We sell automation parts online to machine builders and repair shops. We need a single-acting ISO 15552 pneumatic cylinder, 50 mm bore and 150 mm stroke, for clamps, stops and gates that must close when the air fails.

1. We expect to sell 10,000 a year. It is a mid-priced product: cost matters, but so does every return for a leak.
2. Air pulls the rod in. When the air is cut, the rod must go fully out by itself, taking a 45 kg load on a level rolling guide with it. About 300 mm/s is enough.
3. Supply is filtered air, 6 bar rated and 10 bar at most. At 6 bar and standstill it must pull 750 N anywhere in the stroke.
4. Inward, the same 45 kg moves at up to 1 m/s, set by the customer's flow control. It must stop softly at both ends, and the customer must be able to adjust this.
5. Standard faces: 256 mm between mounting faces; four M8 threads a side on a 46.5 mm square, for bolts entering 16 mm; centring diameter 40 d11, over 6 mm in front and 4 mm behind; rod thread M16 x 1.5, 32 mm long, its shoulder 37 mm from the front face when pulled in; air port G1/4.
6. The body fits a 72 mm square. Mass is at most 2.1 kg.
7. It takes drop-in T-slot cylinder switches, without brackets.
8. It works in dusty halls from -10 to +60 °C, for 5 million cycles without oiling or opening.
9. It ships singly by parcel. No adjuster or breathing point may stand proud of the body, and no adjuster may come out under pressure.
10. The maker is a general pneumatics firm with machining, presses, assembly and leak testing. It buys castings, forgings, profiles, sheet parts, mouldings, springs, coatings and standard seals.

# The design

**What each end of the stroke asks**

1. **Loads.** A 20 mm rod leaves a ring of π/4 × (50² − 19.93²) = 1,652 mm². That gives 991 N at 6 bar and 1,652 N at 10 bar. The 45 kg load carries 22.5 J inward at 1 m/s, but only 2.0 J outward at 0.3 m/s, so the two ends need different cushions. Side load belongs on the customer's guide: with the rod out, 10 N across its tip puts 10 × 216 / 56 = 39 N on the piston's band.

**Getting the rod out without air**

2. **A coil spring behind the piston.** An air reservoir would need extra valves and would lose its force through any leak during a long stop. A spring in front of the piston would push the wrong way.

3. **The spring nests in piston and cap.** The standard length leaves 1.5 mm between the piston's rear face and the rear spigot when the rod is in. The piston is therefore a cup 28 mm deep and the rear cap is hollow, which makes 64 mm of room. The spring has 2.5 mm wire, 32.8 mm outside diameter, 20.5 active coils and 304 mm free length. Its rate is 0.70 N/mm, so it gives 0.70 × 90 = 63 N with the rod out (214 mm long) and 0.70 × 240 = 168 N with it in. A softer spring with the same end force would be longer when free and would buckle more readily.

4. **Guides inside and outside.** A long piston nut, 27.4 mm across, stands inside the coils (27.8 mm). A tube in the rear cap, 33.8 mm in bore, stands round them. About 95 mm stays unguided with the rod out. Both guides are anodised against rubbing.

**Stopping 45 kg in a chamber that breathes**

5. **Rear cushion.** Over 22 mm, a usual cushion length, 22.5 J means a mean of 1,023 N, before any push from the supply air. Over 41 mm it is 549 N, or 3.0 bar on 1,810 mm². The spring fills the space round the nut, so the cushion goes up its middle: a hollow 14 mm spear on the tube's floor is the barrel's way out, until a floating seal in the nut's tip runs onto it. The trapped air is estimated to peak at 16 to 27 bar.

6. **Front cushion.** A 25 mm sleeve on the rod enters a floating seal for the last 22 mm. Stopping 2.0 J there takes 92 N, plus up to 78 N from the spring: 1.2 bar on 1,473 mm².

7. **Adjusting.** In each cap a brass needle with an M5 x 0.5 thread throttles the bypass over two turns. A brass ring, pressed in and staked under the cap's rim, keeps it from being screwed out.

**A body that takes switches and standard mounts**

8. **Profile barrel.** A round tube with tie rods needs a bracket for every switch. An extruded profile carries two T-slots on each of two sides and screw holes in its corner ribs. The wall round its bore is at least about 2.8 mm over the working length: 2.7 N/mm² × 25 / 2.8 = 24 MPa at the cushion's peak.

9. **One screw per corner.** The mounting thread and the cap's own screw both want the 46.5 mm square. The cap screw therefore has a 12 mm head, 24 mm long, with the M8 mounting thread inside it behind a hexagon socket. At 9 N m it clamps with 9 / (0.2 × 0.008) = 5.6 kN, against 2.7 × 1,963 / 4 = 1.3 kN from the cushion's peak.

10. **Caps.** Ports, bosses, hollow and ribs make a shape for die casting in A380. Only the barrel end with its spigot, the centring hub, the seats, holes and mounting faces are machined. One outside form serves both caps, apart from the hub's length.

11. **Running parts.** The rod is chromed 420 stainless steel. It runs in an acetal bush; an acetal band carries the piston, whose 49 mm lands stay off the bore. Two polyurethane lip seals face opposite ways. A ferrite ring under the band works the switches. Polyurethane bumpers are the final stops.

12. **Breathing.** Air leaves through the spear's 9 mm bore, then through a 0.5 mm gap round the tube (π × 35.9 × 0.5 = 56 mm²), and out through a sintered bronze filter that keeps dust out.

**Making 10,000 a year**

- Barrel: extruded, cold-drawn to finished bore, sawn, faced, chamfered, tapped, anodised. Behind its chamfered mouths, the bore is never cut.
- Caps: die-cast with 1° draft outside, painted and laser-marked by the coater, turned, drilled, tapped.
- Cap screws: cold-headed, thread rolled, tapped, hardened, zinc-plated.
- Rod: turned, flats milled, ground, chromed.
- Piston, nut, sleeve, housing, spear: turned from 6061-T6. Cushion tube: turned from 7075-T6.
- Needles, retainers, breather: turned brass. Breather filter: pressed and sintered bronze. Bush: turned acetal.
- Wear band and bumpers: injection-moulded.
- Spring: cold-coiled from SiCr wire, ends ground, shot-peened, preset.
- Bought: seals, O-rings, magnet ring, rod nut.
- There are no cables or hoses inside. Switch leads lie in the slots.

**Assembly and service**

1. Fit bush, housing, seals and needle to the front cap. Glue the spear into the tube with retaining compound, and press the tube into the rear cap; any angle will do. Fit the rear cap's O-ring and needle. Stake both retainers.
2. Stack sleeve, O-ring and piston on the rod and tighten the nut to 30 N m with thread locker. Add seals, magnet, band and bumpers.
3. Grease the bore and push the piston in. Slide the front cap over the rod and drive four screws.
4. Insert the greased spring, press the rear cap home while a split sleeve guides the spring, and drive four screws.
5. Fit breather and rod nut, then test for leaks.

The screws hold 20 mm in the barrel but the spring is compressed by 90 mm, so either cap must be held in a press whenever it is opened. A repair shop may not know that, so both caps must carry a lasting warning, lasered through the paint in 2 mm letters on the round wall left and right of the port: SPRING LOADED, OPEN IN A PRESS.

**Check against the brief**

- **Volume and cost:** the processes suit 10,000 a year; not costed, so quotes must be had before release.
- **Rod out by itself:** missed. Seals and guides are estimated to drag with 35 to 55 N, which leaves 8 to 28 N of the last 63 N. That is the price of keeping the pull high. For a gate that has to close it is too little, so the rod and piston seals must give way to types with lighter lips, which have yet to be found for these grooves. Their drag after a long stop at -10 °C has to be measured, and so do leaks and the dust that gets in along the rod, which lighter lips may bring.
- **Outward speed, 300 mm/s:** to be tested.
- **Pull, 750 N:** 991 − 168 = 823 N at the worst point, before friction. The estimated drag leaves at least 768 N; to be tested.
- **10 bar:** barrel and screws meet it, even at the cushion's peak. The barrel's 24 MPa is ±12 MPa about its mean; tripled at a slot's corner, that is 36 MPa against a fatigue strength near 70 MPa for 6063-T6. The screws clamp with 5.6 kN against 1.3 kN. The caps are to be tested, and so is the front cushion housing's press fit, which must hold 1.0 kN. The cushion tube's thin wall is the weak spot, at an estimated 81 to 133 MPa, and if it tears, the load arrives unbraked. 6061-T6 has a fatigue strength near 140 MPa under pulsating load, which is too close. The tube is therefore turned from 7075-T6, a dearer bar with about 1.6 times as much: 1.6 × 140 = 224 MPa. Anodising takes part of that back, so anodised tubes are to be tested.
- **Soft stop at 1 m/s:** to be tested. The rear cushion takes an estimated 15 J from ambient pressure, and 26 to 49 J with the pressure that the filter holds back at speed. It depends on that back pressure, and any push from the supply air adds to the load's 22.5 J, at 6 bar up to 991 × 0.041 = 41 J. The push behind a flow control has to be worked out, and the filter or the cushion's volume changed if the total is too much. Outward, the exhaust must be throttled too, and the buyer has yet to say whether the customer's flow control does that: unthrottled, the spring could put (123 − 35) × 0.128 = 11 J into the load before the front cushion, which is 0.7 m/s and not 0.3. A load arriving faster needs a shock absorber.
- **Adjustable at both ends:** met; two turns take each needle from shut to 1 mm open.
- **Length, bolt square, rod end, port:** met with 256 mm, 46.5 mm, M16 x 1.5 with its shoulder at 37 mm, and G1/4; the last 4.8 mm of the rod's 32 mm are the thread's relief.
- **Mounting threads:** a 16 mm bolt fits, but the socket takes the first 4 mm of the head, so only 11.5 mm engages. That is 1.4 diameters, and steel in steel needs about one: met.
- **Centring 40 d11:** met. Left as cast, a hub of 39.9 mm would shrink with its draft to 39.69 mm at 6 mm; the lower limit is 39.76 mm. The rear hub would just reach that limit at 4 mm, with no casting tolerance left. Both hubs are therefore cast at 40.64 mm and turned to 39.84 mm, which adds a cut to each cap. The front one is cylindrical over 9.7 mm; the rear one's edge keeps 0.15 mm of rounding.
- **72 mm square:** met, 64.7 mm.
- **2.1 kg:** estimated at 1.85 kg; to be weighed.
- **Switches:** the slots are there; switching is to be tested.
- **Temperature and dust:** to be tested, also for clogging of the breather filter, through which each outward stroke draws hall air.
- **5 million cycles:** to be tested. The spring reaches 918 MPa (827 × 1.11 for curvature) and stops 7.75 mm above solid, a thin margin set by the body's length. Its fatigue life and the risk of clashing coils must be worked out with the spring maker, and wire or coils changed if they fall short.
- **Nothing proud:** drawn so, but not shown for the needles. A fully open needle stays 0.16 mm under the pad, the breather 0.1 mm under its spotface. The pad is left as cast: if its tolerance can exceed 0.16 mm, the needle's head and the retainer, which ends level with it, must be shortened.
- **Parcel:** in the carton, a cardboard tube is to cover the rod and its nut; this packing has yet to be designed and drop-tested.
- **Adjusters stay in:** the staked lip should hold over 3 kN against about 1.6 kN from a screwdriver; to be tested.

The model that follows doesn't have the lighter seals or the caps' warning yet, and that holds up its release.

design.py (build123d, millimetres) builds the pieces and their assembly, and ends with product, the parts list, where each made piece names the folder of its shop programs. Its other words: bodies: what moves as one, the first standing still; joins: how the copies of a body hold; joints: a tree, each at 0 in the pose drawn; holds_by: the pair that keeps a setting, or hand, or load; flexible: thin and springy; stops: copies that meet at the end of a range; springs: their two ends; order: each copy with the way it comes from, and how far; show: about six seconds of the product at work; set: formed after fitting; yearly: how many are made in a year; spec: the ratings, loads, sizes and flows of such a product; turn: leaves its place by turning; drives: what moves each axis; tools: tool points with their payload. Part 1 of 2:

FILE: design.py
"""Single-acting ISO 15552 profile cylinder with rear spring: 50 mm bore, 150 mm stroke."""

import functools
from math import cos, hypot, pi, radians, sin, sqrt, tan

from build123d import *


# ISO 15552 faces
BORE = 50
STROKE = 150
BODY_LEN = 106 + STROKE  # L2 + stroke
ROD_STICKOUT = 37  # WH, rod pulled in
MOUNT_SQUARE = 46.5  # TG
MOUNT_THREAD, MOUNT_PITCH, MOUNT_DEPTH = 8, 1.25, 16  # RT and BG: M8
HUB_D = 39.84  # B, 40 d11, turned
LOCATING_LEN, NOSE_LEN, REAR_HUB_LEN = 6, 25, 4  # VD, L1, VA
ROD_THREAD, ROD_PITCH, ROD_THREAD_LEN = 16, 1.5, 32  # KK and AM: M16 x 1.5
PORT_THREAD, PORT_PITCH, PORT_DEPTH = 13.16, 1.337, 10  # EE: G1/4 to ISO 228

# Caps: z = 0 is the mounting face, +z runs toward the barrel, the ports face -y
CAP_LEN, CAP_WIDTH = 29.5, 64.7
FACE_STOCK, MOUNT_STOCK = 0.8, 0.3  # machined off the barrel face and off the bosses' ends
CAST_HUB_D, HUB_TURNED = HUB_D + 0.8, 0.3  # as cast, at the mounting face; the turning ends behind that face, so that a flange seats on the bosses
PARTING = CAP_LEN + FACE_STOCK
DRAFT, CORE_DRAFT = 1, 1.8
SLOPE, CORE_SLOPE = tan(radians(DRAFT)), tan(radians(CORE_DRAFT))
BOSS_R = (CAP_WIDTH - MOUNT_SQUARE) / 2
NOSE_TIP_D = 37.4
CONE_START, CONE_END, BAND_D = 13, 22, 57.4
RIB_WIDTH, RIB_START = 6, 1.5
PAD_WIDTH, PAD_START, PAD_FLANK = 35.6, 9, 21
SPIGOT_D, SPIGOT_LEN = BORE - 0.15, 6
SPIGOT_END = CAP_LEN + SPIGOT_LEN
CAP_RING = (47, 1.5)  # O-ring, bore and cord
CAP_GROOVE_D, CAP_GROOVE = 47.7, (CAP_LEN + 2.7, CAP_LEN + 4.7)  # past the barrel's lead-in
COUNTERBORE_D, COUNTERBORE_DEPTH, SCREW_HOLE_D = 12.4, 24.5, 8.4  # leaves each boss 89 mm2 of flat face: 140 MPa under an M8 mounting bolt at 20 N m
SEAL_SEAT_D, SEAL_FLOOR = 30, -12  # for a 20 x 30 x 10.7 rod seal
SEAL_GROOVE_D, SEAL_GROOVE = 32, (-22.1, -19.9)
BUSH_SEAT_D, BUSH_LEN = 26, 18
FRONT_FLOOR, REAR_FLOOR = SEAL_FLOOR + BUSH_LEN, -1.5  # of the cored hollow
TUBE_POCKET_D, TUBE_POCKET_FLOOR = 36.4, REAR_FLOOR - 0.3  # bored in the rear cap
HOLLOW_D, HOLLOW_STEP, POCKET_D = 43, (15, 19.5), 36.7  # wide and narrow part, as at the spigot's end
LOBE_FLOOR, LOBE_ANGLE = 8.5, 40  # the hollow runs deeper under the port
NEEDLE_RIB_X, NEEDLE_RIB_ANGLE = -6.9, 50  # its two sides
HOUSING_SEAT_D, HOUSING_FLOOR = 43.6, 27
PAD_CORE_AT, PAD_CORE_D, PAD_CORE_END = (-2.7, -28.4), 5, 11.5  # lightens the pad from the barrel face
NOOK_AT, NOOK_D, NOOK_END = (-12, -20.7), 5.4, 13  # lightens the pad behind the boss

# Rod bush: z = 0 is the underside of its flange; the bore closes by 0.1 when it is pressed in
BUSH_D, BUSH_BORE, BUSH_FLANGE_D, BUSH_FLANGE = BUSH_SEAT_D + 0.09, 20.18, SEAL_SEAT_D - 0.2, 1.5

# Front cushion housing, in its cap's coordinates
HOUSING_D, HOUSING_BORE, HOUSING_MOUTH = HOUSING_SEAT_D + 0.08, 26.5, 29
HOUSING_BOSS_D, HOUSING_START = 35.4, HOUSING_FLOOR - 1.5
HOUSING_TOP = SPIGOT_END - 0.5  # sunk, so that the bumper leaves the bypass open
CUSHION_GROOVE_D, CUSHION_GROOVE = 33, (27, 34)
CUSHION_LEN = 22

# Port and needle holes: levels are distances from the cylinder's axis
PORT_Z, PORT_X, NEEDLE_X = 19.5, 7.5, -11
PAD_LEVEL = CAP_WIDTH / 2 - (PARTING - PORT_Z) * SLOPE
LEAD = 0.3  # lead-in chamfer of the drilled holes
SPOTFACE_D, SPOTFACE_LEVEL = 18, 31.8
PORT_DRILL, PORT_END = 11.8, 15
VENT_DEPTH, VENT_FLOOR, VENT_D = 8, 21.7, 8  # the rear port's thread, the shoulder that the breather seats on, and the hole beyond
RETAINER_SEAT_D, RETAINER_LEVEL = 9.8, 29.5
STAKE_D, STAKE_LEVEL = 11.4, 31.8  # the ring punch's print round the retainer
LIP_D, LIP_ROOT = 9.1, 30.8  # the lip that it closes over the retainer's shoulder
NEEDLE_BORE, NEEDLE_BORE_FLOOR = 8, 24.8
NEEDLE_THREAD, NEEDLE_PITCH, NEEDLE_THREAD_END = 5, 0.5, 18
NEEDLE_SEAT_D, NEEDLE_SEAT_LEVEL, NEEDLE_SEAT_END = 2.5, 17, 12
BYPASS_D, BYPASS_R, BYPASS_ANGLE, BYPASS_END = 2, 20.6, -28, PORT_Z - 0.5
BYPASS_AT = (BYPASS_R * sin(radians(BYPASS_ANGLE)), -BYPASS_R * cos(radians(BYPASS_ANGLE)))
FLUTE_R, FLUTE_WIDTH, FLUTE_SWEEP, FLUTE_FLOOR = 21, 3, -10, HOUSING_FLOOR - 1.5  # in the seat's wall, from the barrel to the bypass

# Barrel
BARREL_LEN = BODY_LEN - 2 * CAP_LEN
TUBE_D, BARREL_WIDTH, BARREL_WEB = 55.6, 59, 11
BARREL_RIB = BARREL_WIDTH - MOUNT_SQUARE
SLOT_AT, SLOT_MOUTH, SLOT_WIDTH, SLOT_DEPTH, SLOT_LIP = 14.9, 5.3, 6.4, 4.5, 1.4  # for standard T-slot cylinder switches
SLOT_WALL_AT = 10.1  # the side opposite the ports has the same two slots
TAP_DRILL, BARREL_TAP_DEPTH = 6.8, 23
LEAD_IN = (1.25, 2.2)  # across and along: a mouth of 52.5 for piston seals whose free lips stand at 51.2

# Cap screw: z = 0 is the face that bears in the counterbore
HEAD_SUNK = 0.5  # under the mounting face, so that a flange seats on the bosses
HEAD_D, HEAD_LEN, SHANK_LEN = 12, COUNTERBORE_DEPTH - HEAD_SUNK, 25
SOCKET_AF, SOCKET_DEPTH, HOLLOW_DEPTH = 8.1, 4, 19.5  # takes an 8 mm key
SHANK_D, SHANK_PLAIN = 7.2, 2  # the blank that the thread is rolled on

# Piston: z = 0 is its front face
BUMPER_PROUD = 1.5
PISTON_X = SPIGOT_END + BUMPER_PROUD
PISTON_LEN = BODY_LEN - STROKE - 2 * PISTON_X
PISTON_D, PISTON_WEB, PISTON_BORE, RECESS_D = BORE - 1, 4, 12, 37  # only the wear band and the seals touch the bore
BEAD_D, BUMPER_GROOVE_D, BUMPER_GROOVE, BUMPER_D, BUMPER_BORE = 43, 41.5, (1, 2.5), 48.5, 38
GROOVE_D, LIP_GROOVE = 42, (4.5, 8)
BAND_WIDTH, BAND_THICK, BAND_OD, BAND_GAP, BAND_DRAFT = 11.7, 1.5, BORE - 0.25, 2, 0.6
BAND_GROOVE_D, BAND_GROOVE_WIDTH = BAND_OD - 2 * BAND_THICK, BAND_WIDTH + 0.3
MAGNET_OD, MAGNET_WIDTH, MAGNET_GAP = 46.4, 5, 0.5
PISTON_RING, RING_SEAT_D, RING_SEAT_DEPTH = (11.5, 1.5), 14.4, 2
RING_LEAD_ANGLE, RING_SEAT_LEAD = 20, 0.8  # the O-ring's lead-ins on rod and piston, to ISO 3601-2
RING_LEAD_SLOPE = tan(radians(RING_LEAD_ANGLE))
SLEEVE_D, SLEEVE_LEN, SLEEVE_WEB, SLEEVE_BORE, SLEEVE_TIP_D, SLEEVE_TAPER = 25, 29, 4, 20.1, 22.6, 2.5

# Rod: z = 0 is the tip of the thread
TIP_X = -(ROD_STICKOUT + STROKE + ROD_THREAD_LEN)
ROD_D = 19.93  # 20 f7 once chromed
RELIEF_D, RELIEF_LEN, RELIEF_RUN_IN = 13.8, 3, 1.8
NECK_D, NECK_LEN, NECK_TAPER = 19, 10, 2
FLATS, FLATS_LEN = 17, 9
ROD_SHOULDER = PISTON_X - SLEEVE_WEB - TIP_X
PILOT_D, PILOT_LEN = PISTON_BORE - 0.04, SLEEVE_WEB + PISTON_WEB
PILOT_LEAD, PILOT_ROUND = 1.2, 1  # the O-ring's lead-in, which starts under the ring's bore, and the radius at its top
PILOT_END, PILOT_LEAD_D = ROD_SHOULDER + PILOT_LEN, PILOT_D - 2 * PILOT_LEAD * RING_LEAD_SLOPE
TAIL_RELIEF_AT = PILOT_END + PILOT_LEAD
TAIL_THREAD, TAIL_PITCH, TAIL_RELIEF_D, TAIL_RELIEF_LEN, TAIL_LEN = 12, 1.25, 10.2, 2, 22
ROD_LEN = ROD_SHOULDER + TAIL_LEN
ROD_NUT, ROD_NUT_AT = (ROD_THREAD, 24, 8), 12  # thread, across flats, height
ROD_TURN = 30

# Piston nut: z = 0 is its clamping face
NUT_D, NUT_LEN, NUT_TIP_D, NUT_TAPER = 27.4, 61, 25.6, 1.5
NUT_FLATS, NUT_FLATS_LEN = 24, 18
NUT_RELIEF_D, NUT_RELIEF_LEN, NUT_THREAD_END = 12.6, PILOT_LEAD + 1, TAIL_LEN - PILOT_LEN  # the relief clears the rod's lead-in
NUT_BORE, NUT_MOUTH, NUT_GROOVE_D, NUT_GROOVE = 15.5, 18, 22, (NUT_LEN - 8, NUT_LEN - 1)
NUT_SEAT_X = PISTON_X + PISTON_WEB

# Rear cushion tube and spear, in the rear cap's coordinates
AIR_GAP = 0.5  # under the tube and round it, from the spear to the breather
REAR_TUBE_D, REAR_TUBE_BORE, REAR_TUBE_TAIL_D = RECESS_D - 0.8, 33.8, TUBE_POCKET_D - 2 * AIR_GAP
REAR_TUBE_START, REAR_TUBE_END = TUBE_POCKET_FLOOR + AIR_GAP, BODY_LEN - STROKE - NUT_SEAT_X - 2
FOOT_SEAT_D, LEDGE_BORE, LEDGE = 33.2, 31.6, REAR_TUBE_START + 0.8
REAR_TUBE_TAPER = 2  # beside the spring's closed end coil, the wall thickens toward the floor that bears the trapped air
FOOT_D, FOOT_TOP, FOOT_BOSS_D, FOOT_BOSS_TOP = FOOT_SEAT_D - 0.05, LEDGE + 1.5, 27, LEDGE + 3
SPEAR_D, SPEAR_BORE, SPEAR_TIP_D, SPEAR_TAPER = 14, 9, 12, 2
SPEAR_END = BODY_LEN - STROKE - NUT_SEAT_X - NUT_THREAD_END - BUMPER_PROUD

# Spring: 63 N with the rod out and 168 N with it in; short and stiff, so that it stands clear of the bore between piston nut and cushion tube
SPRING_WIRE, SPRING_OD, SPRING_COILS, SPRING_FREE = 2.5, 32.8, 20.5, 304
SPRING_FROM, SPRING_TO = NUT_SEAT_X, BODY_LEN - FOOT_TOP
SPRING_FITTED = SPRING_TO - SPRING_FROM
SPRING_RATE = 81500 * SPRING_WIRE**4 / (8 * (SPRING_OD - SPRING_WIRE) ** 3 * SPRING_COILS)

# Cushion needle: z = 0 is where its cone closes the seat
NEEDLE_TRAVEL = 1
NEEDLE_OPEN = NEEDLE_TRAVEL / 2
NEEDLE_SHOULDER = RETAINER_LEVEL - NEEDLE_SEAT_LEVEL - NEEDLE_TRAVEL
NEEDLE_HEAD_D, NEEDLE_COLLAR_D, NEEDLE_STEM_D, NEEDLE_CONE = 6.4, NEEDLE_BORE - 0.1, 3, 0.5
NEEDLE_TIP, NEEDLE_THREAD_SPAN, NEEDLE_COLLAR_AT, NEEDLE_RELIEF_D = -1.2, (1.8, 7), 8, 4.3
NEEDLE_RING, NEEDLE_GROOVE_D, NEEDLE_GROOVE = (5.5, 1.5), 5.6, (8.6, 10.5)
RETAINER_D, RETAINER_BORE, RETAINER_LEN = RETAINER_SEAT_D + 0.07, NEEDLE_HEAD_D + 0.3, 2.5
NEEDLE_TOP = NEEDLE_SHOULDER + RETAINER_LEN
DRIVE_SLOT, DRIVE_SLOT_DEPTH, NEEDLE_TURN = 1, 1.3, -40

# Breather: z = 0 is its inner end
BREATHER_FACE_D, BREATHER_LEVEL = 11.2, SPOTFACE_LEVEL - 0.1
BREATHER_LEN, BREATHER_NOSE_LEN, BREATHER_BORE = BREATHER_LEVEL - VENT_FLOOR, 2.5, 6
FILTER_SEAT_D, FILTER_LEN = 8, 3.5
FILTER_SEAT_DEPTH = DRIVE_SLOT_DEPTH + 0.1 + FILTER_LEN  # the filter lies under the screwdriver's blade
FILTER_D = FILTER_SEAT_D + 0.09

# Half sections of the round pieces: (radius, z) or (radius, z, corner radius)
HUB_BACK = [(CAST_HUB_D / 2 + CONE_START * SLOPE, CONE_START, 2), (BAND_D / 2 - (PARTING - CONE_END) * SLOPE, CONE_END, 1), (BAND_D / 2, PARTING), (0, PARTING)]
FRONT_HUB = ((0, -NOSE_LEN), (NOSE_TIP_D / 2, -NOSE_LEN, 1.2), (CAST_HUB_D / 2 - LOCATING_LEN * SLOPE, -LOCATING_LEN), *HUB_BACK)
REAR_HUB = ((0, -REAR_HUB_LEN), (CAST_HUB_D / 2 - REAR_HUB_LEN * SLOPE, -REAR_HUB_LEN, 0.8), *HUB_BACK)
SPIGOT = [(SPIGOT_D / 2 - 0.5, SPIGOT_END), (SPIGOT_D / 2, SPIGOT_END - 0.5), (SPIGOT_D / 2, CAP_LEN)]
SCREW_HEAD = [(SHANK_D / 2, 0), (HEAD_D / 2 - 0.2, 0), (HEAD_D / 2, 0.3), (HEAD_D / 2, HEAD_LEN - 0.3), (HEAD_D / 2 - 0.3, HEAD_LEN)]
SCREW_HOLLOW = [(TAP_DRILL / 2, HEAD_LEN - HOLLOW_DEPTH), (0, HEAD_LEN - HOLLOW_DEPTH - 0.8)]
HOUSING_SEAT = [(HOUSING_SEAT_D / 2 + LEAD, SPIGOT_END), (HOUSING_SEAT_D / 2, SPIGOT_END - LEAD), (HOUSING_SEAT_D / 2, HOUSING_FLOOR)]
PRESS_RIM = [(HOUSING_D / 2 - 0.3, HOUSING_FLOOR), (HOUSING_D / 2, HOUSING_FLOOR + 0.8), (HOUSING_D / 2, HOUSING_TOP)]
HOUSING_BOSS = [(HOUSING_BOSS_D / 2 - 0.3, HOUSING_START), (HOUSING_BOSS_D / 2, HOUSING_START + 0.3), (HOUSING_BOSS_D / 2, HOUSING_FLOOR)]
HOUSING_INSIDE = [(HOUSING_MOUTH / 2 + 0.4, HOUSING_TOP), (HOUSING_MOUTH / 2, HOUSING_TOP - 0.4), (HOUSING_MOUTH / 2, CUSHION_GROOVE[0]), (HOUSING_BORE / 2, CUSHION_GROOVE[0]), (HOUSING_BORE / 2, HOUSING_START)]
TUBE_POCKET = [(TUBE_POCKET_D / 2, HOUSING_FLOOR), (TUBE_POCKET_D / 2, TUBE_POCKET_FLOOR), (0, TUBE_POCKET_FLOOR)]
REAR_TUBE_TAIL = [(REAR_TUBE_TAIL_D / 2 - 0.4, REAR_TUBE_START), (REAR_TUBE_TAIL_D / 2, REAR_TUBE_START + 0.4), (REAR_TUBE_TAIL_D / 2, HOUSING_FLOOR)]
REAR_TUBE_OUTSIDE = [(REAR_TUBE_D / 2 - 0.3, REAR_TUBE_END), (REAR_TUBE_D / 2, REAR_TUBE_END - 1), (REAR_TUBE_D / 2, HOUSING_TOP)]
REAR_TUBE_INSIDE = [(REAR_TUBE_BORE / 2 + 0.6, REAR_TUBE_END), (REAR_TUBE_BORE / 2, REAR_TUBE_END - 2), (REAR_TUBE_BORE / 2, FOOT_TOP + REAR_TUBE_TAPER), (FOOT_SEAT_D / 2, FOOT_TOP - 0.2),
                    (FOOT_SEAT_D / 2, LEDGE), (LEDGE_BORE / 2, LEDGE), (LEDGE_BORE / 2, REAR_TUBE_START)]
SPEAR_OUTSIDE = [(SPEAR_TIP_D / 2, SPEAR_END), (SPEAR_D / 2, SPEAR_END - SPEAR_TAPER), (SPEAR_D / 2, FOOT_BOSS_TOP), (FOOT_BOSS_D / 2 - 0.6, FOOT_BOSS_TOP),
                 (FOOT_BOSS_D / 2, FOOT_TOP), (FOOT_D / 2, FOOT_TOP)]
FOOT_EDGE = [(FOOT_D / 2 - 0.2, LEDGE), (FOOT_D / 2, LEDGE + 0.3)]
NUT_HEEL = [(NUT_D / 2 - 0.5, 0), (NUT_D / 2, 0.5)]
NUT_TIP = [(NUT_TIP_D / 2, NUT_LEN), (NUT_D / 2, NUT_LEN - NUT_TAPER)]
NUT_RELIEF = [(NUT_RELIEF_D / 2 + LEAD, 0), (NUT_RELIEF_D / 2, LEAD), (NUT_RELIEF_D / 2, NUT_RELIEF_LEN), (TAIL_THREAD / 2, NUT_RELIEF_LEN)]
NUT_INSIDE = [(NUT_MOUTH / 2 + 0.4, NUT_LEN), (NUT_MOUTH / 2, NUT_LEN - 0.4), (NUT_MOUTH / 2, NUT_GROOVE[0]), (NUT_BORE / 2, NUT_GROOVE[0]),
              (NUT_BORE / 2, NUT_THREAD_END), (TAIL_THREAD / 2, NUT_THREAD_END)]
SEAL_SEAT = [(SEAL_SEAT_D / 2 + 0.6, -NOSE_LEN), (SEAL_SEAT_D / 2, -NOSE_LEN + 1), (SEAL_SEAT_D / 2, SEAL_FLOOR), (BUSH_SEAT_D / 2 + LEAD, SEAL_FLOOR), (BUSH_SEAT_D / 2, SEAL_FLOOR + LEAD)]
BUSH_SEAT = [(BUSH_SEAT_D / 2 + LEAD, FRONT_FLOOR), (BUSH_SEAT_D / 2, FRONT_FLOOR - LEAD)]
BUSH_OUTSIDE = [(BUSH_D / 2 - 0.4, BUSH_LEN), (BUSH_D / 2, BUSH_LEN - 1), (BUSH_D / 2, 0), (BUSH_FLANGE_D / 2, 0), (BUSH_FLANGE_D / 2, -BUSH_FLANGE)]
BUSH_INSIDE = [(BUSH_BORE / 2 + 0.5, BUSH_LEN), (BUSH_BORE / 2, BUSH_LEN - 1), (BUSH_BORE / 2, -BUSH_FLANGE)]
ROD_FRONT = [(ROD_THREAD / 2 - 1.1, 0), (ROD_THREAD / 2, 1.1), (ROD_THREAD / 2, ROD_THREAD_LEN), (NECK_D / 2 - 0.6, ROD_THREAD_LEN), (NECK_D / 2, ROD_THREAD_LEN + 0.6),
             (NECK_D / 2, ROD_THREAD_LEN + NECK_LEN), (ROD_D / 2, ROD_THREAD_LEN + NECK_LEN + NECK_TAPER)]
ROD_RELIEF = [(ROD_THREAD / 2, ROD_THREAD_LEN - RELIEF_LEN - RELIEF_RUN_IN), (RELIEF_D / 2, ROD_THREAD_LEN - RELIEF_LEN), (RELIEF_D / 2, ROD_THREAD_LEN), (ROD_THREAD / 2, ROD_THREAD_LEN)]
ROD_TAIL = [(TAIL_THREAD / 2 - 1, ROD_LEN), (TAIL_THREAD / 2, ROD_LEN - 1), (TAIL_THREAD / 2, TAIL_RELIEF_AT), (PILOT_LEAD_D / 2, TAIL_RELIEF_AT), (PILOT_D / 2, PILOT_END, PILOT_ROUND),
            (PILOT_D / 2, ROD_SHOULDER), (ROD_D / 2 - 0.5, ROD_SHOULDER), (ROD_D / 2, ROD_SHOULDER - 0.5)]
NEEDLE_POINT = [(NEEDLE_SEAT_D / 2 + NEEDLE_TIP * NEEDLE_CONE, NEEDLE_TIP), (NEEDLE_STEM_D / 2, (NEEDLE_STEM_D - NEEDLE_SEAT_D) / 2 / NEEDLE_CONE),
                (NEEDLE_STEM_D / 2, NEEDLE_THREAD_SPAN[0]), (NEEDLE_THREAD / 2 - 0.4, NEEDLE_THREAD_SPAN[0]), (NEEDLE_THREAD / 2, NEEDLE_THREAD_SPAN[0] + 0.4),
                (NEEDLE_THREAD / 2, NEEDLE_COLLAR_AT), (NEEDLE_COLLAR_D / 2 - 0.3, NEEDLE_COLLAR_AT), (NEEDLE_COLLAR_D / 2, NEEDLE_COLLAR_AT + 0.3), (NEEDLE_COLLAR_D / 2, NEEDLE_SHOULDER)]
NEEDLE_HEAD = [(NEEDLE_HEAD_D / 2 - 0.3, NEEDLE_TOP), (NEEDLE_HEAD_D / 2, NEEDLE_TOP - 0.3), (NEEDLE_HEAD_D / 2, NEEDLE_SHOULDER)]
PISTON_NOSE = [(BEAD_D / 2 - 0.4, 0), (BEAD_D / 2, 0.4), (BEAD_D / 2, BUMPER_GROOVE[1]), (PISTON_D / 2 - 0.5, BUMPER_GROOVE[1]), (PISTON_D / 2, BUMPER_GROOVE[1] + 0.5)]
PISTON_GROOVES = [(BUMPER_GROOVE_D, *BUMPER_GROOVE), (GROOVE_D, *LIP_GROOVE),
                  (BAND_GROOVE_D, (PISTON_LEN - BAND_GROOVE_WIDTH) / 2, (PISTON_LEN + BAND_GROOVE_WIDTH) / 2), (GROOVE_D, (PISTON_LEN - MAGNET_WIDTH) / 2, (PISTON_LEN + MAGNET_WIDTH) / 2),
                  (GROOVE_D, PISTON_LEN - LIP_GROOVE[1], PISTON_LEN - LIP_GROOVE[0]), (BUMPER_GROOVE_D, PISTON_LEN - BUMPER_GROOVE[1], PISTON_LEN - BUMPER_GROOVE[0])]
PISTON_RECESS = [(RECESS_D / 2 + LEAD, PISTON_LEN), (RECESS_D / 2, PISTON_LEN - LEAD), (RECESS_D / 2, PISTON_WEB), (PISTON_BORE / 2, PISTON_WEB)]
PISTON_RING_SEAT = [(RING_SEAT_D / 2 + RING_SEAT_LEAD * RING_LEAD_SLOPE, 0), (RING_SEAT_D / 2, RING_SEAT_LEAD), (RING_SEAT_D / 2, RING_SEAT_DEPTH), (PISTON_BORE / 2, RING_SEAT_DEPTH)]
BUMPER_INSIDE = [(BUMPER_GROOVE_D / 2, BUMPER_GROOVE[1]), (BUMPER_GROOVE_D / 2, BUMPER_GROOVE[0]), (BEAD_D / 2, BUMPER_GROOVE[0]), (BEAD_D / 2, 0), (BUMPER_BORE / 2, 0)]
SLEEVE_OUTSIDE = [(SLEEVE_TIP_D / 2, 0), (SLEEVE_D / 2, SLEEVE_TAPER), (SLEEVE_D / 2, SLEEVE_LEN)]
SLEEVE_INSIDE = [(SLEEVE_BORE / 2 + 0.3, 0), (SLEEVE_BORE / 2, 0.3), (SLEEVE_BORE / 2, SLEEVE_LEN - SLEEVE_WEB), (PISTON_BORE / 2 + 0.5, SLEEVE_LEN - SLEEVE_WEB), (PISTON_BORE / 2, SLEEVE_LEN - SLEEVE_WEB + 0.5)]
STAKED_LIP = [(RETAINER_SEAT_D / 2, LIP_ROOT), (LIP_D / 2, LIP_ROOT + (RETAINER_SEAT_D - LIP_D) / 2), (LIP_D / 2, STAKE_LEVEL), (STAKE_D / 2, STAKE_LEVEL), (STAKE_D / 2, LIP_ROOT)]
RETAINER_OUTSIDE = [(LIP_D / 2, RETAINER_LEN), (LIP_D / 2, STAKED_LIP[1][1] - RETAINER_LEVEL), (RETAINER_D / 2, LIP_ROOT - RETAINER_LEVEL - 0.05), (RETAINER_D / 2, 0.4), (RETAINER_D / 2 - 0.25, 0)]
BREATHER_NOSE = [(BREATHER_FACE_D / 2 - LEAD, 0), (BREATHER_FACE_D / 2, LEAD), (BREATHER_FACE_D / 2, BREATHER_NOSE_LEN), (PORT_THREAD / 2, BREATHER_NOSE_LEN + 1)]
BREATHER_TOP = [(BREATHER_FACE_D / 2, BREATHER_LEN), (PORT_THREAD / 2, BREATHER_LEN - 1)]
BREATHER_INSIDE = [(FILTER_SEAT_D / 2 + 0.3, BREATHER_LEN), (FILTER_SEAT_D / 2, BREATHER_LEN - 0.3), (FILTER_SEAT_D / 2, BREATHER_LEN - FILTER_SEAT_DEPTH), (BREATHER_BORE / 2, BREATHER_LEN - FILTER_SEAT_DEPTH)]

# Steps of the port holes: (diameter, floor, lead-in chamfer)
FRONT_PORT = ((PORT_THREAD, SPOTFACE_LEVEL - PORT_DEPTH, LEAD), (PORT_DRILL, PORT_END, 0))
REAR_PORT = ((PORT_THREAD, SPOTFACE_LEVEL - VENT_DEPTH, LEAD), (PORT_DRILL, VENT_FLOOR, 0), (VENT_D, PORT_END, 0))

# Catalogue seals, fitted with lithium grease like the bore, the bush and the spring
# Free, the rod seal is 5.7 across its lips for a gland of 5, the piston seal 4.6 for one of 4, and the cushion seals 0.2 tight on sleeve and spear; all are drawn as fitted
ROD_SEAL = [(ROD_D / 2, 0), (10.6, 0), (12, 1.8), (13.2, 1.8), (13.2, 0.3), (15, 0.3), (15, 2.3), (15.8, 2.3), (15.8, 3.4), (15, 4.4), (14.8, 8.6), (SEAL_SEAT_D / 2, 10.2), (14.7, 10.7),
            (13.3, 7), (11.7, 7), (10.6, 10.2), (ROD_D / 2, 9.6), (10.3, 6), (10.3, 2)]
ROD_SEAL_AT = SEAL_GROOVE[0] - 2.3  # its bead lies on the groove's outer wall
PISTON_SEAL = [(21.3, 0), (24.6, 0), (24.6, 1.9), (BORE / 2, 2.9), (24.5, 3.25), (23.6, 1.3), (22.4, 1.3), (21.1, 3.25), (GROOVE_D / 2, 2.9), (21.3, 1.9)]
CUSHION_SEAL_LEN, CUSHION_SEAL_WALL, CUSHION_LIP_AT = 6.4, 3.5, 5.6
CUSHION_SEAL = [(0.8, 0), (CUSHION_SEAL_WALL, 0), (CUSHION_SEAL_WALL, CUSHION_SEAL_LEN), (2.3, CUSHION_SEAL_LEN), (2.1, 3), (1.5, 3), (0.6, 6), (0, CUSHION_LIP_AT), (0.8, 2)]  # radii from the lip
REAR_CUSHION_LEN = round(SPEAR_END - SPEAR_TAPER - (BODY_LEN - STROKE - NUT_SEAT_X - NUT_GROOVE[0] - CUSHION_LIP_AT))


def section(points):
    """A half section in the XZ plane, to be revolved about Z."""
    with BuildSketch(Plane.XZ) as half:
        Polygon(*[p[:2] for p in points], align=None)
        for r, z, corner in (p for p in points if len(p) == 3):
            fillet(half.vertices().sort_by_distance((r, z, 0))[0], corner)
    return half.sketch


def groove(d, start, end, to_d):
    """The section of a square groove from the diameter to_d down to its floor, d."""
    return section([(d / 2, start), (to_d / 2, start), (to_d / 2, end), (d / 2, end)])


def port_plane(x, level=0):
    """A plane on the port side of a cap, with its z pointing out along the hole at x."""
    return Plane((x, -level, PORT_Z), x_dir=(1, 0, 0), z_dir=(0, -1, 0))


def port_pad():
    """The block between two bosses that takes port and needle; its outer flank is a cone about the bore."""
    top, corner, flank = CAP_WIDTH / 2, MOUNT_SQUARE / 2, tan(radians(PAD_FLANK))
    side = [(PAD_WIDTH / 2, -top), (corner, -corner - 2.5), (corner, -corner)]
    with BuildPart() as pad:
        with BuildSketch(Plane.XY.offset(PARTING)):
            Polygon(*side, (0, 0), *[(-x, y) for x, y in reversed(side)], align=None)
        extrude(amount=-PARTING, taper=DRAFT)
        cone = [(r, PAD_START + (r - top) * flank) for r in (HUB_D / 2 - 1, CAP_WIDTH)]
        revolve(section([(0, cone[0][1]), *cone, (CAP_WIDTH, PARTING), (0, PARTING)]), Axis.Z, mode=Mode.INTERSECT)
        fillet([e for e in pad.edges() if e.center().Y < -corner - 4 and e.center().Z < CAP_LEN], 1)
    return pad.part


def cap_rib():
    with BuildPart() as rib:
        with BuildSketch(Plane.XY.offset(PARTING)):
            Rectangle(MOUNT_SQUARE * sqrt(2), RIB_WIDTH)
        extrude(amount=RIB_START - PARTING, taper=DRAFT)
        fillet(rib.edges().group_by(Axis.Z)[0].filter_by(Axis.X), 1.5)
    return rib.part


def cap_boss():
    with BuildPart() as boss:
        revolve(section([(0, -MOUNT_STOCK), (BOSS_R - (PARTING + MOUNT_STOCK) * SLOPE, -MOUNT_STOCK, 0.8), (BOSS_R, PARTING), (0, PARTING)]), Axis.Z)
    return boss.part


@functools.cache
def cap_form(hub):
    """The outside of a cap as it leaves the die, up to the parting: hub, ribs, port pad and bosses, blended."""
    rib, pad, boss = cap_rib(), port_pad(), cap_boss()
    with BuildPart() as form:
        revolve(section(hub), Axis.Z)
        with PolarLocations(0, 2, start_angle=45, angular_range=180):
            add(rib)
        fillet([e for e in form.edges(Select.NEW) if e.center().Z < CAP_LEN], 1.5)
        add(pad)
        fillet([e for e in form.edges(Select.NEW) if e.center().Z < PAD_START and hypot(e.center().X, e.center().Y) < HUB_D / 2 + 3], 1.2)
        with GridLocations(MOUNT_SQUARE, MOUNT_SQUARE, 2, 2):
            add(boss)
        fillet([e for e in form.edges(Select.NEW) if e.center().Z < CAP_LEN], 1)
    return form.part


def stepped_hole(face, steps):
    """A hole down z from the level face, of flat-bottomed steps (diameter, floor, lead-in chamfer), widest first."""
    d, _, lead = steps[0]
    points, top = [(0, face + 1), (d / 2 + lead + 1, face + 1)] if lead else [(0, face + 1), (d / 2, face + 1)], face
    for d, floor, lead in steps:
        points += [(d / 2 + lead, top), (d / 2, top - lead), (d / 2, floor)] if lead else [(d / 2, top), (d / 2, floor)]
        top = floor
    with BuildPart() as hole:
        revolve(section([*points, (0, top)]), Axis.Z)
    return hole.part


def cored(d, z):
    """The point at z on a cored wall that is d across at the spigot's end."""
    return d / 2 - (SPIGOT_END - z) * CORE_SLOPE, z


def core_pin(at, d, start, end, draft):
    with BuildPart() as pin:
        with BuildSketch(Plane.XY.offset(start)), Locations(at):
            Circle(d / 2)
        extrude(amount=end - start, taper=draft)
        fillet(pin.edges().filter_by(GeomType.CIRCLE).sort_by(SortBy.RADIUS)[0], 1)
    return pin.part


def pad_core():
    return core_pin(PAD_CORE_AT, PAD_CORE_D, PARTING, PAD_CORE_END, 2.2)


def nook():
    return core_pin(NOOK_AT, NOOK_D, RIB_START + 2, NOOK_END, 3.3)


@functools.cache
def cap_hollow(floor):
    """What the die's main core leaves free: it follows the outside, runs deeper under the port and spares a rib for the needle's seat."""
    top, rib_top = SPIGOT_END + 1, HOUSING_FLOOR + LEAD
    with BuildPart() as lobe:
        with BuildSketch(Plane.XY.offset(HOLLOW_STEP[1])):
            Polygon((NEEDLE_RIB_X - 1, 0), (NEEDLE_RIB_X - 1, -BORE), (BORE * tan(radians(LOBE_ANGLE)), -BORE), (0, 0), align=None)
        extrude(amount=LOBE_FLOOR - HOLLOW_STEP[1], taper=CORE_DRAFT + 1)
        revolve(section([(0, top), cored(HOLLOW_D, top), (*cored(HOLLOW_D, LOBE_FLOOR), 1.5), (0, LOBE_FLOOR)]), Axis.Z, mode=Mode.INTERSECT)
    with BuildPart() as rib:
        with BuildSketch(Plane.XY.offset(rib_top)):
            lean = tan(radians(NEEDLE_RIB_ANGLE))
            Polygon((NEEDLE_RIB_X, NEEDLE_RIB_X / lean), (-BORE * lean, -BORE), (NEEDLE_RIB_X, -BORE), align=None)
        extrude(amount=LOBE_FLOOR - 1 - rib_top, taper=-CORE_DRAFT - 0.5)
    with BuildPart() as hollow:
        revolve(section([(0, top), cored(HOLLOW_D, top), (*cored(HOLLOW_D, HOLLOW_STEP[1]), 2), cored(POCKET_D - 1, HOLLOW_STEP[0] - 0.6), (0, HOLLOW_STEP[0] - 0.6)]), Axis.Z)
        add(lobe.part)
        add(rib.part, mode=Mode.SUBTRACT)
        fillet([e for e in hollow.edges(Select.NEW) if hypot(e.center().X, e.center().Y) > POCKET_D / 2 - 1.5 and e.center().Z < HOUSING_FLOOR and e.center().X < NEEDLE_RIB_X - 2], 1)
        revolve(section([(0, top), cored(POCKET_D, top), (*cored(POCKET_D, floor), 0.5), (0, floor)]), Axis.Z)
    return hollow.part


def machined_cap(hub, floor, port_steps):
    """What both caps share: barrel face, spigot, hollow, centring hub, mounting faces, screw holes, port, needle seat and bypass."""
    form, cores = cap_form(hub), [cap_hollow(floor), pad_core(), nook()]
    port = stepped_hole(PAD_LEVEL, [(SPOTFACE_D, SPOTFACE_LEVEL, 0), *port_steps])
    needle = stepped_hole(PAD_LEVEL, [(RETAINER_SEAT_D, RETAINER_LEVEL, LEAD), (NEEDLE_BORE, NEEDLE_BORE_FLOOR, LEAD), (NEEDLE_THREAD, NEEDLE_THREAD_END, 0),
                                      (NEEDLE_THREAD - NEEDLE_PITCH, NEEDLE_SEAT_LEVEL, 0), (NEEDLE_SEAT_D, NEEDLE_SEAT_END, 0)])
    counterbore = stepped_hole(MOUNT_STOCK, [(SPOTFACE_D, 0, 0), (COUNTERBORE_D, -COUNTERBORE_DEPTH, LEAD), (SCREW_HOLE_D, -PARTING, 0)])
    with BuildPart() as cap:
        add(form)
        split(bisect_by=Plane.XY.offset(CAP_LEN), keep=Keep.BOTTOM)
        revolve(section([(0, SPIGOT_END), *SPIGOT, (0, CAP_LEN)]), Axis.Z)
        add(cores, mode=Mode.SUBTRACT)
        revolve(section([(0, SPIGOT_END), *HOUSING_SEAT, (0, HOUSING_FLOOR)]), Axis.Z, mode=Mode.SUBTRACT)
        revolve(groove(CAP_GROOVE_D, *CAP_GROOVE, BORE), Axis.Z, mode=Mode.SUBTRACT)
        revolve(groove(HUB_D, -NOSE_LEN, HUB_TURNED, CAST_HUB_D + 1), Axis.Z, mode=Mode.SUBTRACT)
        with Locations(Plane.XY.rotated((180, 0, 0))), GridLocations(MOUNT_SQUARE, MOUNT_SQUARE, 2, 2):
            add(counterbore, mode=Mode.SUBTRACT)
        with Locations(port_plane(PORT_X)):
            add(port, mode=Mode.SUBTRACT)
        with Locations(port_plane(NEEDLE_X)):
            add(needle, mode=Mode.SUBTRACT)
        with BuildSketch(Plane.XY.offset(BYPASS_END)), Locations(BYPASS_AT):
            Circle(BYPASS_D / 2)
        extrude(amount=SPIGOT_END - BYPASS_END, mode=Mode.SUBTRACT)
        with BuildSketch(Plane.XY.offset(FLUTE_FLOOR)):
            with BuildLine(mode=Mode.PRIVATE):
                path = CenterArc((0, 0), FLUTE_R, BYPASS_ANGLE - 90, FLUTE_SWEEP)
            SlotArc(path, FLUTE_WIDTH)
        extrude(amount=SPIGOT_END - FLUTE_FLOOR, mode=Mode.SUBTRACT)
    return cap.part


def front_cap_blank():
    shared = machined_cap(FRONT_HUB, FRONT_FLOOR, FRONT_PORT)
    with BuildPart() as cap:
        add(shared)
        revolve(section([(0, -NOSE_LEN), *SEAL_SEAT, *reversed(BUSH_SEAT), (0, FRONT_FLOOR)]), Axis.Z, mode=Mode.SUBTRACT)
        revolve(groove(SEAL_GROOVE_D, *SEAL_GROOVE, BUSH_SEAT_D), Axis.Z, mode=Mode.SUBTRACT)
    return cap.part


def rear_cap_blank():
    shared = machined_cap(REAR_HUB, REAR_FLOOR, REAR_PORT)
    with BuildPart() as cap:
        add(shared)
        revolve(section([(0, HOUSING_FLOOR), *TUBE_POCKET]), Axis.Z, mode=Mode.SUBTRACT)
    return cap.part


def staked(blank):
    """A cap with the rim of its needle hole closed over the retainer. The lip shears at over 3 kN; a screwdriver's 2 N m on the needle jacks with 1.6."""
    dent = stepped_hole(PAD_LEVEL, [(STAKE_D, STAKE_LEVEL, 0)])
    with BuildPart() as lip:
        revolve(section(STAKED_LIP), Axis.Z)
    with BuildPart() as cap:
        add(blank)
        with Locations(port_plane(NEEDLE_X)):
            add(dent, mode=Mode.SUBTRACT)
            add(lip.part)
    return cap.part


def make_front_cap():
    return staked(front_cap_blank())


def make_rear_cap():
    return staked(rear_cap_blank())


def make_cushion_housing():
    """Closes the front cap's hollow and carries the cushion seal. The bypass runs past it in the cap, so it goes in at any angle."""
    with BuildPart() as housing:
        revolve(section([*HOUSING_BOSS, *PRESS_RIM, *HOUSING_INSIDE]), Axis.Z)
        revolve(groove(CUSHION_GROOVE_D, *CUSHION_GROOVE, HOUSING_BORE), Axis.Z, mode=Mode.SUBTRACT)
    return housing.part


def make_cushion_tube():
    """Guides the spring and, at any angle, closes the rear cap's hollow: the barrel breathes only through the spear in its floor, and past the rear needle."""
    with BuildPart() as tube:
        revolve(section([*REAR_TUBE_TAIL, *PRESS_RIM, *reversed(REAR_TUBE_OUTSIDE), *REAR_TUBE_INSIDE]), Axis.Z)
    return tube.part


def make_cushion_spear():
    """The barrel's way to the breather, until the seal in the piston nut runs onto it. Spring and trapped air keep its foot on the tube's ledge."""
    with BuildPart() as spear:
        revolve(section([(SPEAR_BORE / 2, SPEAR_END), *SPEAR_OUTSIDE, *reversed(FOOT_EDGE), (SPEAR_BORE / 2, LEDGE)]), Axis.Z)
    return spear.part


def barrel_outline():
    """The extrusion's outside: a tube with four corner ribs, and two switch slots on the port side and two opposite."""
    face, corner = BARREL_WIDTH / 2, MOUNT_SQUARE / 2
    with BuildSketch() as profile:
        Circle(TUBE_D / 2)
        with GridLocations(MOUNT_SQUARE, MOUNT_SQUARE, 2, 2):
            Circle(BARREL_RIB / 2)
        with PolarLocations(0, 2, start_angle=45, angular_range=180):
            Rectangle(MOUNT_SQUARE * sqrt(2), BARREL_WEB)
        with GridLocations(corner + SLOT_WALL_AT, 2 * face - BARREL_RIB, 2, 2):
            Rectangle(corner - SLOT_WALL_AT, BARREL_RIB)
        fillet([v for v in profile.vertices() if abs(hypot(v.X, v.Y) - TUBE_D / 2) < 0.01 and abs(v.Y) > 1], 1.5)
        with GridLocations(2 * SLOT_AT, 2 * face - SLOT_LIP - SLOT_DEPTH, 2, 2):
            RectangleRounded(SLOT_WIDTH, SLOT_DEPTH - SLOT_LIP, 0.5, mode=Mode.SUBTRACT)
        with GridLocations(2 * SLOT_AT, 2 * face, 2, 2):
            Rectangle(SLOT_MOUTH, SLOT_DEPTH, mode=Mode.SUBTRACT)
        fillet([v for v in profile.vertices() if abs(abs(v.Y) - face) < 0.01 and abs(v.X) < corner - 1], 0.5)
    return profile.sketch


def make_barrel():
    outline, (across, along) = barrel_outline(), LEAD_IN
    with BuildPart() as barrel:
        extrude(outline, amount=BARREL_LEN)
        mouth = [(0, 0), (BORE / 2 + across, 0), (BORE / 2, along)]
        revolve(section([*mouth, *[(r, BARREL_LEN - z) for r, z in reversed(mouth)]]), Axis.Z, mode=Mode.SUBTRACT)
        with Locations(Plane.XY.offset(BARREL_LEN), Plane.XY.rotated((180, 0, 0))), GridLocations(MOUNT_SQUARE, MOUNT_SQUARE, 2, 2):
            CounterBoreHole(TAP_DRILL / 2, MOUNT_THREAD / 2, BARREL_TAP_DEPTH, BARREL_LEN / 2 + 1)
    return barrel.part


def make_cap_screw():
    """Holds a cap to the barrel; its head carries the M8 mounting thread behind a hexagon socket."""
    shank = [(SHANK_D / 2 - 0.6, -SHANK_LEN), (MOUNT_THREAD / 2, 1 - SHANK_LEN), (MOUNT_THREAD / 2, -SHANK_PLAIN), (SHANK_D / 2, -SHANK_PLAIN)]
    tapped = [(MOUNT_THREAD / 2, HEAD_LEN), (MOUNT_THREAD / 2, HEAD_LEN - MOUNT_DEPTH), (TAP_DRILL / 2, HEAD_LEN - MOUNT_DEPTH)]
    with BuildPart() as screw:
        revolve(section([(0, -SHANK_LEN), *shank, *SCREW_HEAD, *tapped, *SCREW_HOLLOW]), Axis.Z)
        with BuildSketch(Plane.XY.offset(HEAD_LEN)):
            RegularPolygon(SOCKET_AF / 2, 6, major_radius=False)
        extrude(amount=-SOCKET_DEPTH, mode=Mode.SUBTRACT)
    return screw.part


def make_rod():
    with BuildPart() as rod:
        revolve(section([(0, 0), *ROD_FRONT, *reversed(ROD_TAIL), (0, ROD_LEN)]), Axis.Z)
        revolve(section(ROD_RELIEF), Axis.Z, mode=Mode.SUBTRACT)
        revolve(groove(TAIL_RELIEF_D, TAIL_RELIEF_AT, TAIL_RELIEF_AT + TAIL_RELIEF_LEN, ROD_D), Axis.Z, mode=Mode.SUBTRACT)
        with BuildSketch(Plane.XY.offset(ROD_THREAD_LEN)), GridLocations(FLATS + NECK_D, 0, 2, 1):
            Rectangle(NECK_D, NECK_D)
        extrude(amount=FLATS_LEN, mode=Mode.SUBTRACT)
    return rod.part


def make_piston():
    with BuildPart() as piston:
        revolve(section([*PISTON_NOSE, *[(r, PISTON_LEN - z) for r, z in reversed(PISTON_NOSE)], *PISTON_RECESS, *reversed(PISTON_RING_SEAT)]), Axis.Z)
        for d, start, end in PISTON_GROOVES:
            revolve(groove(d, start, end, BORE), Axis.Z, mode=Mode.SUBTRACT)
    return piston.part


def make_cushion_sleeve():
    with BuildPart() as sleeve:
        revolve(section([*SLEEVE_OUTSIDE, (PISTON_BORE / 2, SLEEVE_LEN), *reversed(SLEEVE_INSIDE)]), Axis.Z)
    return sleeve.part


def make_wear_band():
    """A split ring, drafted both ways from its middle; z = 0 is that middle."""
    half = BAND_WIDTH / 2
    lean, outer, inner = half * tan(radians(BAND_DRAFT)), BAND_OD / 2, BAND_GROOVE_D / 2
    with BuildPart() as band:
        revolve(section([(inner + lean, -half), (outer - lean, -half), (outer, 0), (outer - lean, half), (inner + lean, half), (inner, 0)]), Axis.Z)
        with BuildSketch(Plane.YZ):
            Polygon((BAND_GAP / 2, 0), (BAND_GAP / 2 + 2 * lean, BAND_WIDTH), (-BAND_GAP / 2 - 2 * lean, BAND_WIDTH), (-BAND_GAP / 2, 0),
                    (-BAND_GAP / 2 - 2 * lean, -BAND_WIDTH), (BAND_GAP / 2 + 2 * lean, -BAND_WIDTH), align=None)
        extrude(amount=BORE, mode=Mode.SUBTRACT)
    return band.part


def make_bumper():
    """Snaps behind the piston's bead; z = 0 is the piston's face."""
    face = [(BUMPER_BORE / 2 + 0.1, -BUMPER_PROUD, 0.4), (BUMPER_D / 2, -BUMPER_PROUD, 0.5)]
    with BuildPart() as bumper:
        revolve(section([*face, (BUMPER_D / 2, BUMPER_GROOVE[1]), *BUMPER_INSIDE]), Axis.Z)
    return bumper.part


def make_piston_nut():
    """Clamps the piston, carries the rear cushion seal in its tip and, with the cushion tube, keeps the spring from buckling. A socket drives it by its flats."""
    with BuildPart() as nut:
        revolve(section([*NUT_HEEL, *reversed(NUT_TIP), *NUT_INSIDE, *reversed(NUT_RELIEF)]), Axis.Z)
        revolve(groove(NUT_GROOVE_D, *NUT_GROOVE, NUT_BORE), Axis.Z, mode=Mode.SUBTRACT)
        with BuildSketch(Plane.XY.offset(NUT_LEN)), GridLocations(NUT_FLATS + NUT_D, 0, 2, 1):
            Rectangle(NUT_D, NUT_D)
        extrude(amount=-NUT_FLATS_LEN, mode=Mode.SUBTRACT)
    return nut.part


def make_spring():
    with BuildPart() as spring:
        revolve(groove(SPRING_OD - 2 * SPRING_WIRE, 0, SPRING_FITTED, SPRING_OD), Axis.Z)
    return spring.part


def make_needle():
    with BuildPart() as needle:
        revolve(section([(0, NEEDLE_TIP), *NEEDLE_POINT, *reversed(NEEDLE_HEAD), (0, NEEDLE_TOP)]), Axis.Z)
        revolve(groove(NEEDLE_RELIEF_D, NEEDLE_THREAD_SPAN[1], NEEDLE_COLLAR_AT, NEEDLE_BORE), Axis.Z, mode=Mode.SUBTRACT)
        revolve(groove(NEEDLE_GROOVE_D, *NEEDLE_GROOVE, NEEDLE_BORE), Axis.Z, mode=Mode.SUBTRACT)
        with Locations((0, 0, NEEDLE_TOP)):
            Box(NEEDLE_BORE, DRIVE_SLOT, 2 * DRIVE_SLOT_DEPTH, mode=Mode.SUBTRACT)
    return needle.part


def make_needle_retainer():
    """Pressed in over the needle's collar and staked under the cap's rim, so that the needle can't be unscrewed and blown out."""
    with BuildPart() as ring:
        revolve(section([(RETAINER_BORE / 2, RETAINER_LEN), *RETAINER_OUTSIDE, (RETAINER_BORE / 2, 0)]), Axis.Z)
    return ring.part


def make_breather():
    """A flat screwdriver, across the filter, turns it down until its nose seats on the port's shoulder."""
    with BuildPart() as breather:
        revolve(section([(BREATHER_BORE / 2, 0), *BREATHER_NOSE, *reversed(BREATHER_TOP), *BREATHER_INSIDE]), Axis.Z)
        with Locations((0, 0, BREATHER_LEN)):
            Box(2 * PORT_THREAD, DRIVE_SLOT, 2 * DRIVE_SLOT_DEPTH, mode=Mode.SUBTRACT)
    return breather.part


def make_filter():
    with BuildPart() as disc:
        Cylinder(FILTER_D / 2, FILTER_LEN, align=(Align.CENTER, Align.CENTER, Align.MIN))
    return disc.part


def make_rod_bush():
    """Pressed in from the nose; its flange lies between the cap and the rod seal, so that it stays when frost loosens the fit."""
    with BuildPart() as bush:
        revolve(section([*BUSH_OUTSIDE, *reversed(BUSH_INSIDE)]), Axis.Z)
    return bush.part


def make_magnet():
    """Split, so that it opens over the piston; the wear band keeps it in its groove."""
    with BuildPart() as magnet:
        revolve(groove(GROOVE_D, -MAGNET_WIDTH / 2, MAGNET_WIDTH / 2, MAGNET_OD), Axis.Z)
        with Locations((GROOVE_D / 2, 0)):
            Box(GROOVE_D / 2, MAGNET_GAP, MAGNET_WIDTH, mode=Mode.SUBTRACT)
    return magnet.part


def make_seal(profile):
    with BuildPart() as seal:
        revolve(section(profile), Axis.Z)
    return seal.part


def make_cushion_seal(d):
    """Floats 0.5 each way in its groove: trapped air presses it shut, incoming air lifts it and passes the notches."""
    with BuildPart() as seal:
        revolve(section([(d / 2 + r, z) for r, z in CUSHION_SEAL]), Axis.Z)
        with Locations((0, 0, CUSHION_SEAL_LEN)), PolarLocations(d / 2 + CUSHION_SEAL_WALL - 0.5, 6):
            Box(3, d / 5, 3, mode=Mode.SUBTRACT)
    return seal.part


def make_o_ring(bore, cord):
    with BuildPart() as ring:
        Torus((bore + cord) / 2, cord / 2)
    return ring.part


def make_nut(thread, flats, height):
    corner = flats / sqrt(3)
    cut = (corner - flats / 2) * tan(radians(39))
    with BuildPart() as nut:
        with BuildSketch():
            RegularPolygon(corner, 6)
        extrude(amount=height)
        revolve(section([(thread / 2, 0), (flats / 2, 0), (corner + 0.1, cut), (corner + 0.1, height - cut), (flats / 2, height), (thread / 2, height)]), Axis.Z, mode=Mode.INTERSECT)
    return nut.part


AXIS_Z = CAP_WIDTH / 2


def on_axis(x, way=1, turn=0):
    """A place on the bore's axis; the piece's z points to the rear (1) or to the front (-1)."""
    return Pos(x, 0, AXIS_Z) * Rot(0, 90 * way, 0) * Rot(0, 0, turn)


FRONT, REAR = on_axis(0), on_axis(BODY_LEN, -1)
CAPS = (FRONT, REAR)


def in_cap(cap, x, level, turn=0):
    return cap * port_plane(x, level).location * Rot(0, 0, turn)

if __name__ == "__main__":
    screw, needle, retainer = make_cap_screw(), make_needle(), make_needle_retainer()
    piston_seal, bumper = make_seal(PISTON_SEAL), make_bumper()
    cap_ring, needle_ring = make_o_ring(*CAP_RING), make_o_ring(*NEEDLE_RING)
    corners = GridLocations(MOUNT_SQUARE, MOUNT_SQUARE, 2, 2).local_locations
    needle_level, piston_back, piston_middle = NEEDLE_SEAT_LEVEL + NEEDLE_OPEN, PISTON_X + PISTON_LEN, PISTON_X + PISTON_LEN / 2
    assembly = Compound(children=[
        on_axis(CAP_LEN) * make_barrel(),  # Barrel-1
        FRONT * make_front_cap(),  # Front cap-1
        REAR * make_rear_cap(),  # Rear cap-1
        *[cap * corner * Pos(0, 0, COUNTERBORE_DEPTH) * Rot(180, 0, 0) * screw for cap in CAPS for corner in corners],  # Cap screw
        *[cap * Pos(0, 0, sum(CAP_GROOVE) / 2) * cap_ring for cap in CAPS],  # Cap O-ring
        on_axis(SEAL_FLOOR) * make_rod_bush(),  # Rod bush-1
        on_axis(ROD_SEAL_AT) * make_seal(ROD_SEAL),  # Rod seal-1
        FRONT * make_cushion_housing(),  # Cushion housing-1
        on_axis(CUSHION_GROOVE[0]) * make_cushion_seal(SLEEVE_D),  # Cushion seal-1
        REAR * make_cushion_tube(),  # Cushion tube-1
        REAR * make_cushion_spear(),  # Cushion spear-1
        *[in_cap(cap, NEEDLE_X, needle_level, NEEDLE_TURN) * needle for cap in CAPS],  # Cushion needle
        *[in_cap(cap, NEEDLE_X, needle_level + sum(NEEDLE_GROOVE) / 2) * needle_ring for cap in CAPS],  # Needle O-ring
        *[in_cap(cap, NEEDLE_X, RETAINER_LEVEL) * retainer for cap in CAPS],  # Needle retainer
        in_cap(REAR, PORT_X, VENT_FLOOR, 90) * make_breather(),  # Breather-1
        in_cap(REAR, PORT_X, BREATHER_LEVEL - FILTER_SEAT_DEPTH) * make_filter(),  # Breather filter-1
        on_axis(SPRING_FROM) * make_spring(),  # Spring-1
        on_axis(TIP_X, turn=ROD_TURN) * make_rod(),  # Piston rod-1
        on_axis(TIP_X + ROD_NUT_AT, turn=ROD_TURN) * make_nut(*ROD_NUT),  # Rod nut-1
        on_axis(PISTON_X - SLEEVE_LEN) * make_cushion_sleeve(),  # Cushion sleeve-1
        on_axis(PISTON_X) * make_piston(),  # Piston-1
        on_axis(PISTON_X + RING_SEAT_DEPTH / 2) * make_o_ring(*PISTON_RING),  # Piston O-ring-1
        on_axis(NUT_SEAT_X) * make_piston_nut(),  # Piston nut-1
        on_axis(NUT_SEAT_X + NUT_GROOVE[0]) * make_cushion_seal(SPEAR_D),  # Rear cushion seal-1
        on_axis(PISTON_X + LIP_GROOVE[1], -1) * piston_seal,  # Piston seal-1
        on_axis(piston_back - LIP_GROOVE[1]) * piston_seal,  # Piston seal-2
        on_axis(piston_middle) * make_magnet(),  # Magnet ring-1
        on_axis(piston_middle, turn=180) * make_wear_band(),  # Wear band-1
        on_axis(PISTON_X) * bumper,  # Bumper-1
        on_axis(piston_back, -1) * bumper,  # Bumper-2
    ])


def thread(male, d, pitch, start, end):
    return {"male": male, "d": d, "pitch": pitch, "from": list(start), "to": list(end)}


def net_pull(bar):
    """Newtons left at the end of the inward stroke, after the spring."""
    return round(bar / 10 * pi / 4 * (BORE**2 - ROD_D**2) - SPRING_RATE * (SPRING_FREE - SPRING_FITTED + STROKE))


CORNERS = [(x * MOUNT_SQUARE / 2, y * MOUNT_SQUARE / 2) for x in (-1, 1) for y in (-1, 1)]
FRONT_THREADS, REAR_THREADS = ([thread(False, PORT_THREAD, PORT_PITCH, (PORT_X, -SPOTFACE_LEVEL, PORT_Z), (PORT_X, depth - SPOTFACE_LEVEL, PORT_Z)),
                                thread(False, NEEDLE_THREAD, NEEDLE_PITCH, (NEEDLE_X, -NEEDLE_BORE_FLOOR, PORT_Z), (NEEDLE_X, -NEEDLE_THREAD_END, PORT_Z))] for depth in (PORT_DEPTH, VENT_DEPTH))
BARREL_THREADS = [thread(False, MOUNT_THREAD, MOUNT_PITCH, (x, y, start), (x, y, end)) for x, y in CORNERS
                  for start, end in ((0, BARREL_TAP_DEPTH), (BARREL_LEN, BARREL_LEN - BARREL_TAP_DEPTH))]
NEEDLE_ANGLE = 360 * NEEDLE_OPEN / NEEDLE_PITCH
NEEDLES = {"front cushion": (FRONT, 1, "Front cap-1"), "rear cushion": (REAR, 2, "Rear cap-1")}
TO_FRONT, TO_REAR, TO_PORTS = [-1, 0, 0], [1, 0, 0], [0, -1, 0]


def put(copies, way, travel):
    return {"put": copies if isinstance(copies, list) else [copies], "from": way, "travel": travel}


def cycle(cushioned):
    """The air pulls the rod in and the spring puts it out; each stroke ends in its cushion, for so many seconds."""
    return [{"move": {"stroke.slide": to}, "seconds": seconds} for to, seconds in ((STROKE - REAR_CUSHION_LEN, 0.4), (STROKE, cushioned), (CUSHION_LEN, 0.7), (0, cushioned))]


def needle_steps(n):
    return [put(f"@needle {n}", TO_PORTS, 25), put(f"Needle retainer-{n}", TO_PORTS, 10)]


product = {
    "name": "ISO 15552 profile cylinder, 50 x 150, single-acting with rear spring",
    "yearly": 10000,
    "pieces": {
        "Barrel": {"folder": "barrel", "material": "aluminium 6063-T6", "finish": "anodised aluminium", "threads": BARREL_THREADS},
        "Front cap": {"folder": "front_cap", "material": "aluminium A380", "finish": "#858a91 paint", "threads": FRONT_THREADS, "set": True},
        "Rear cap": {"folder": "rear_cap", "material": "aluminium A380", "finish": "#858a91 paint", "threads": REAR_THREADS, "set": True},
        "Cap screw": {"folder": "cap_screw", "material": "bolt steel 23MnB4", "finish": "zinc steel",
                      "threads": [thread(True, MOUNT_THREAD, MOUNT_PITCH, (0, 0, -SHANK_LEN), (0, 0, -SHANK_PLAIN)),
                                  thread(False, MOUNT_THREAD, MOUNT_PITCH, (0, 0, HEAD_LEN), (0, 0, HEAD_LEN - MOUNT_DEPTH))]},
        "Piston rod": {"folder": "piston_rod", "material": "stainless steel 420", "finish": "chrome",
                       "threads": [thread(True, ROD_THREAD, ROD_PITCH, (0, 0, 0), (0, 0, ROD_RELIEF[0][1])),
                                   thread(True, TAIL_THREAD, TAIL_PITCH, (0, 0, ROD_LEN), (0, 0, TAIL_RELIEF_AT + TAIL_RELIEF_LEN))]},
        "Piston": {"folder": "piston", "material": "aluminium 6061-T6", "finish": "aluminium"},
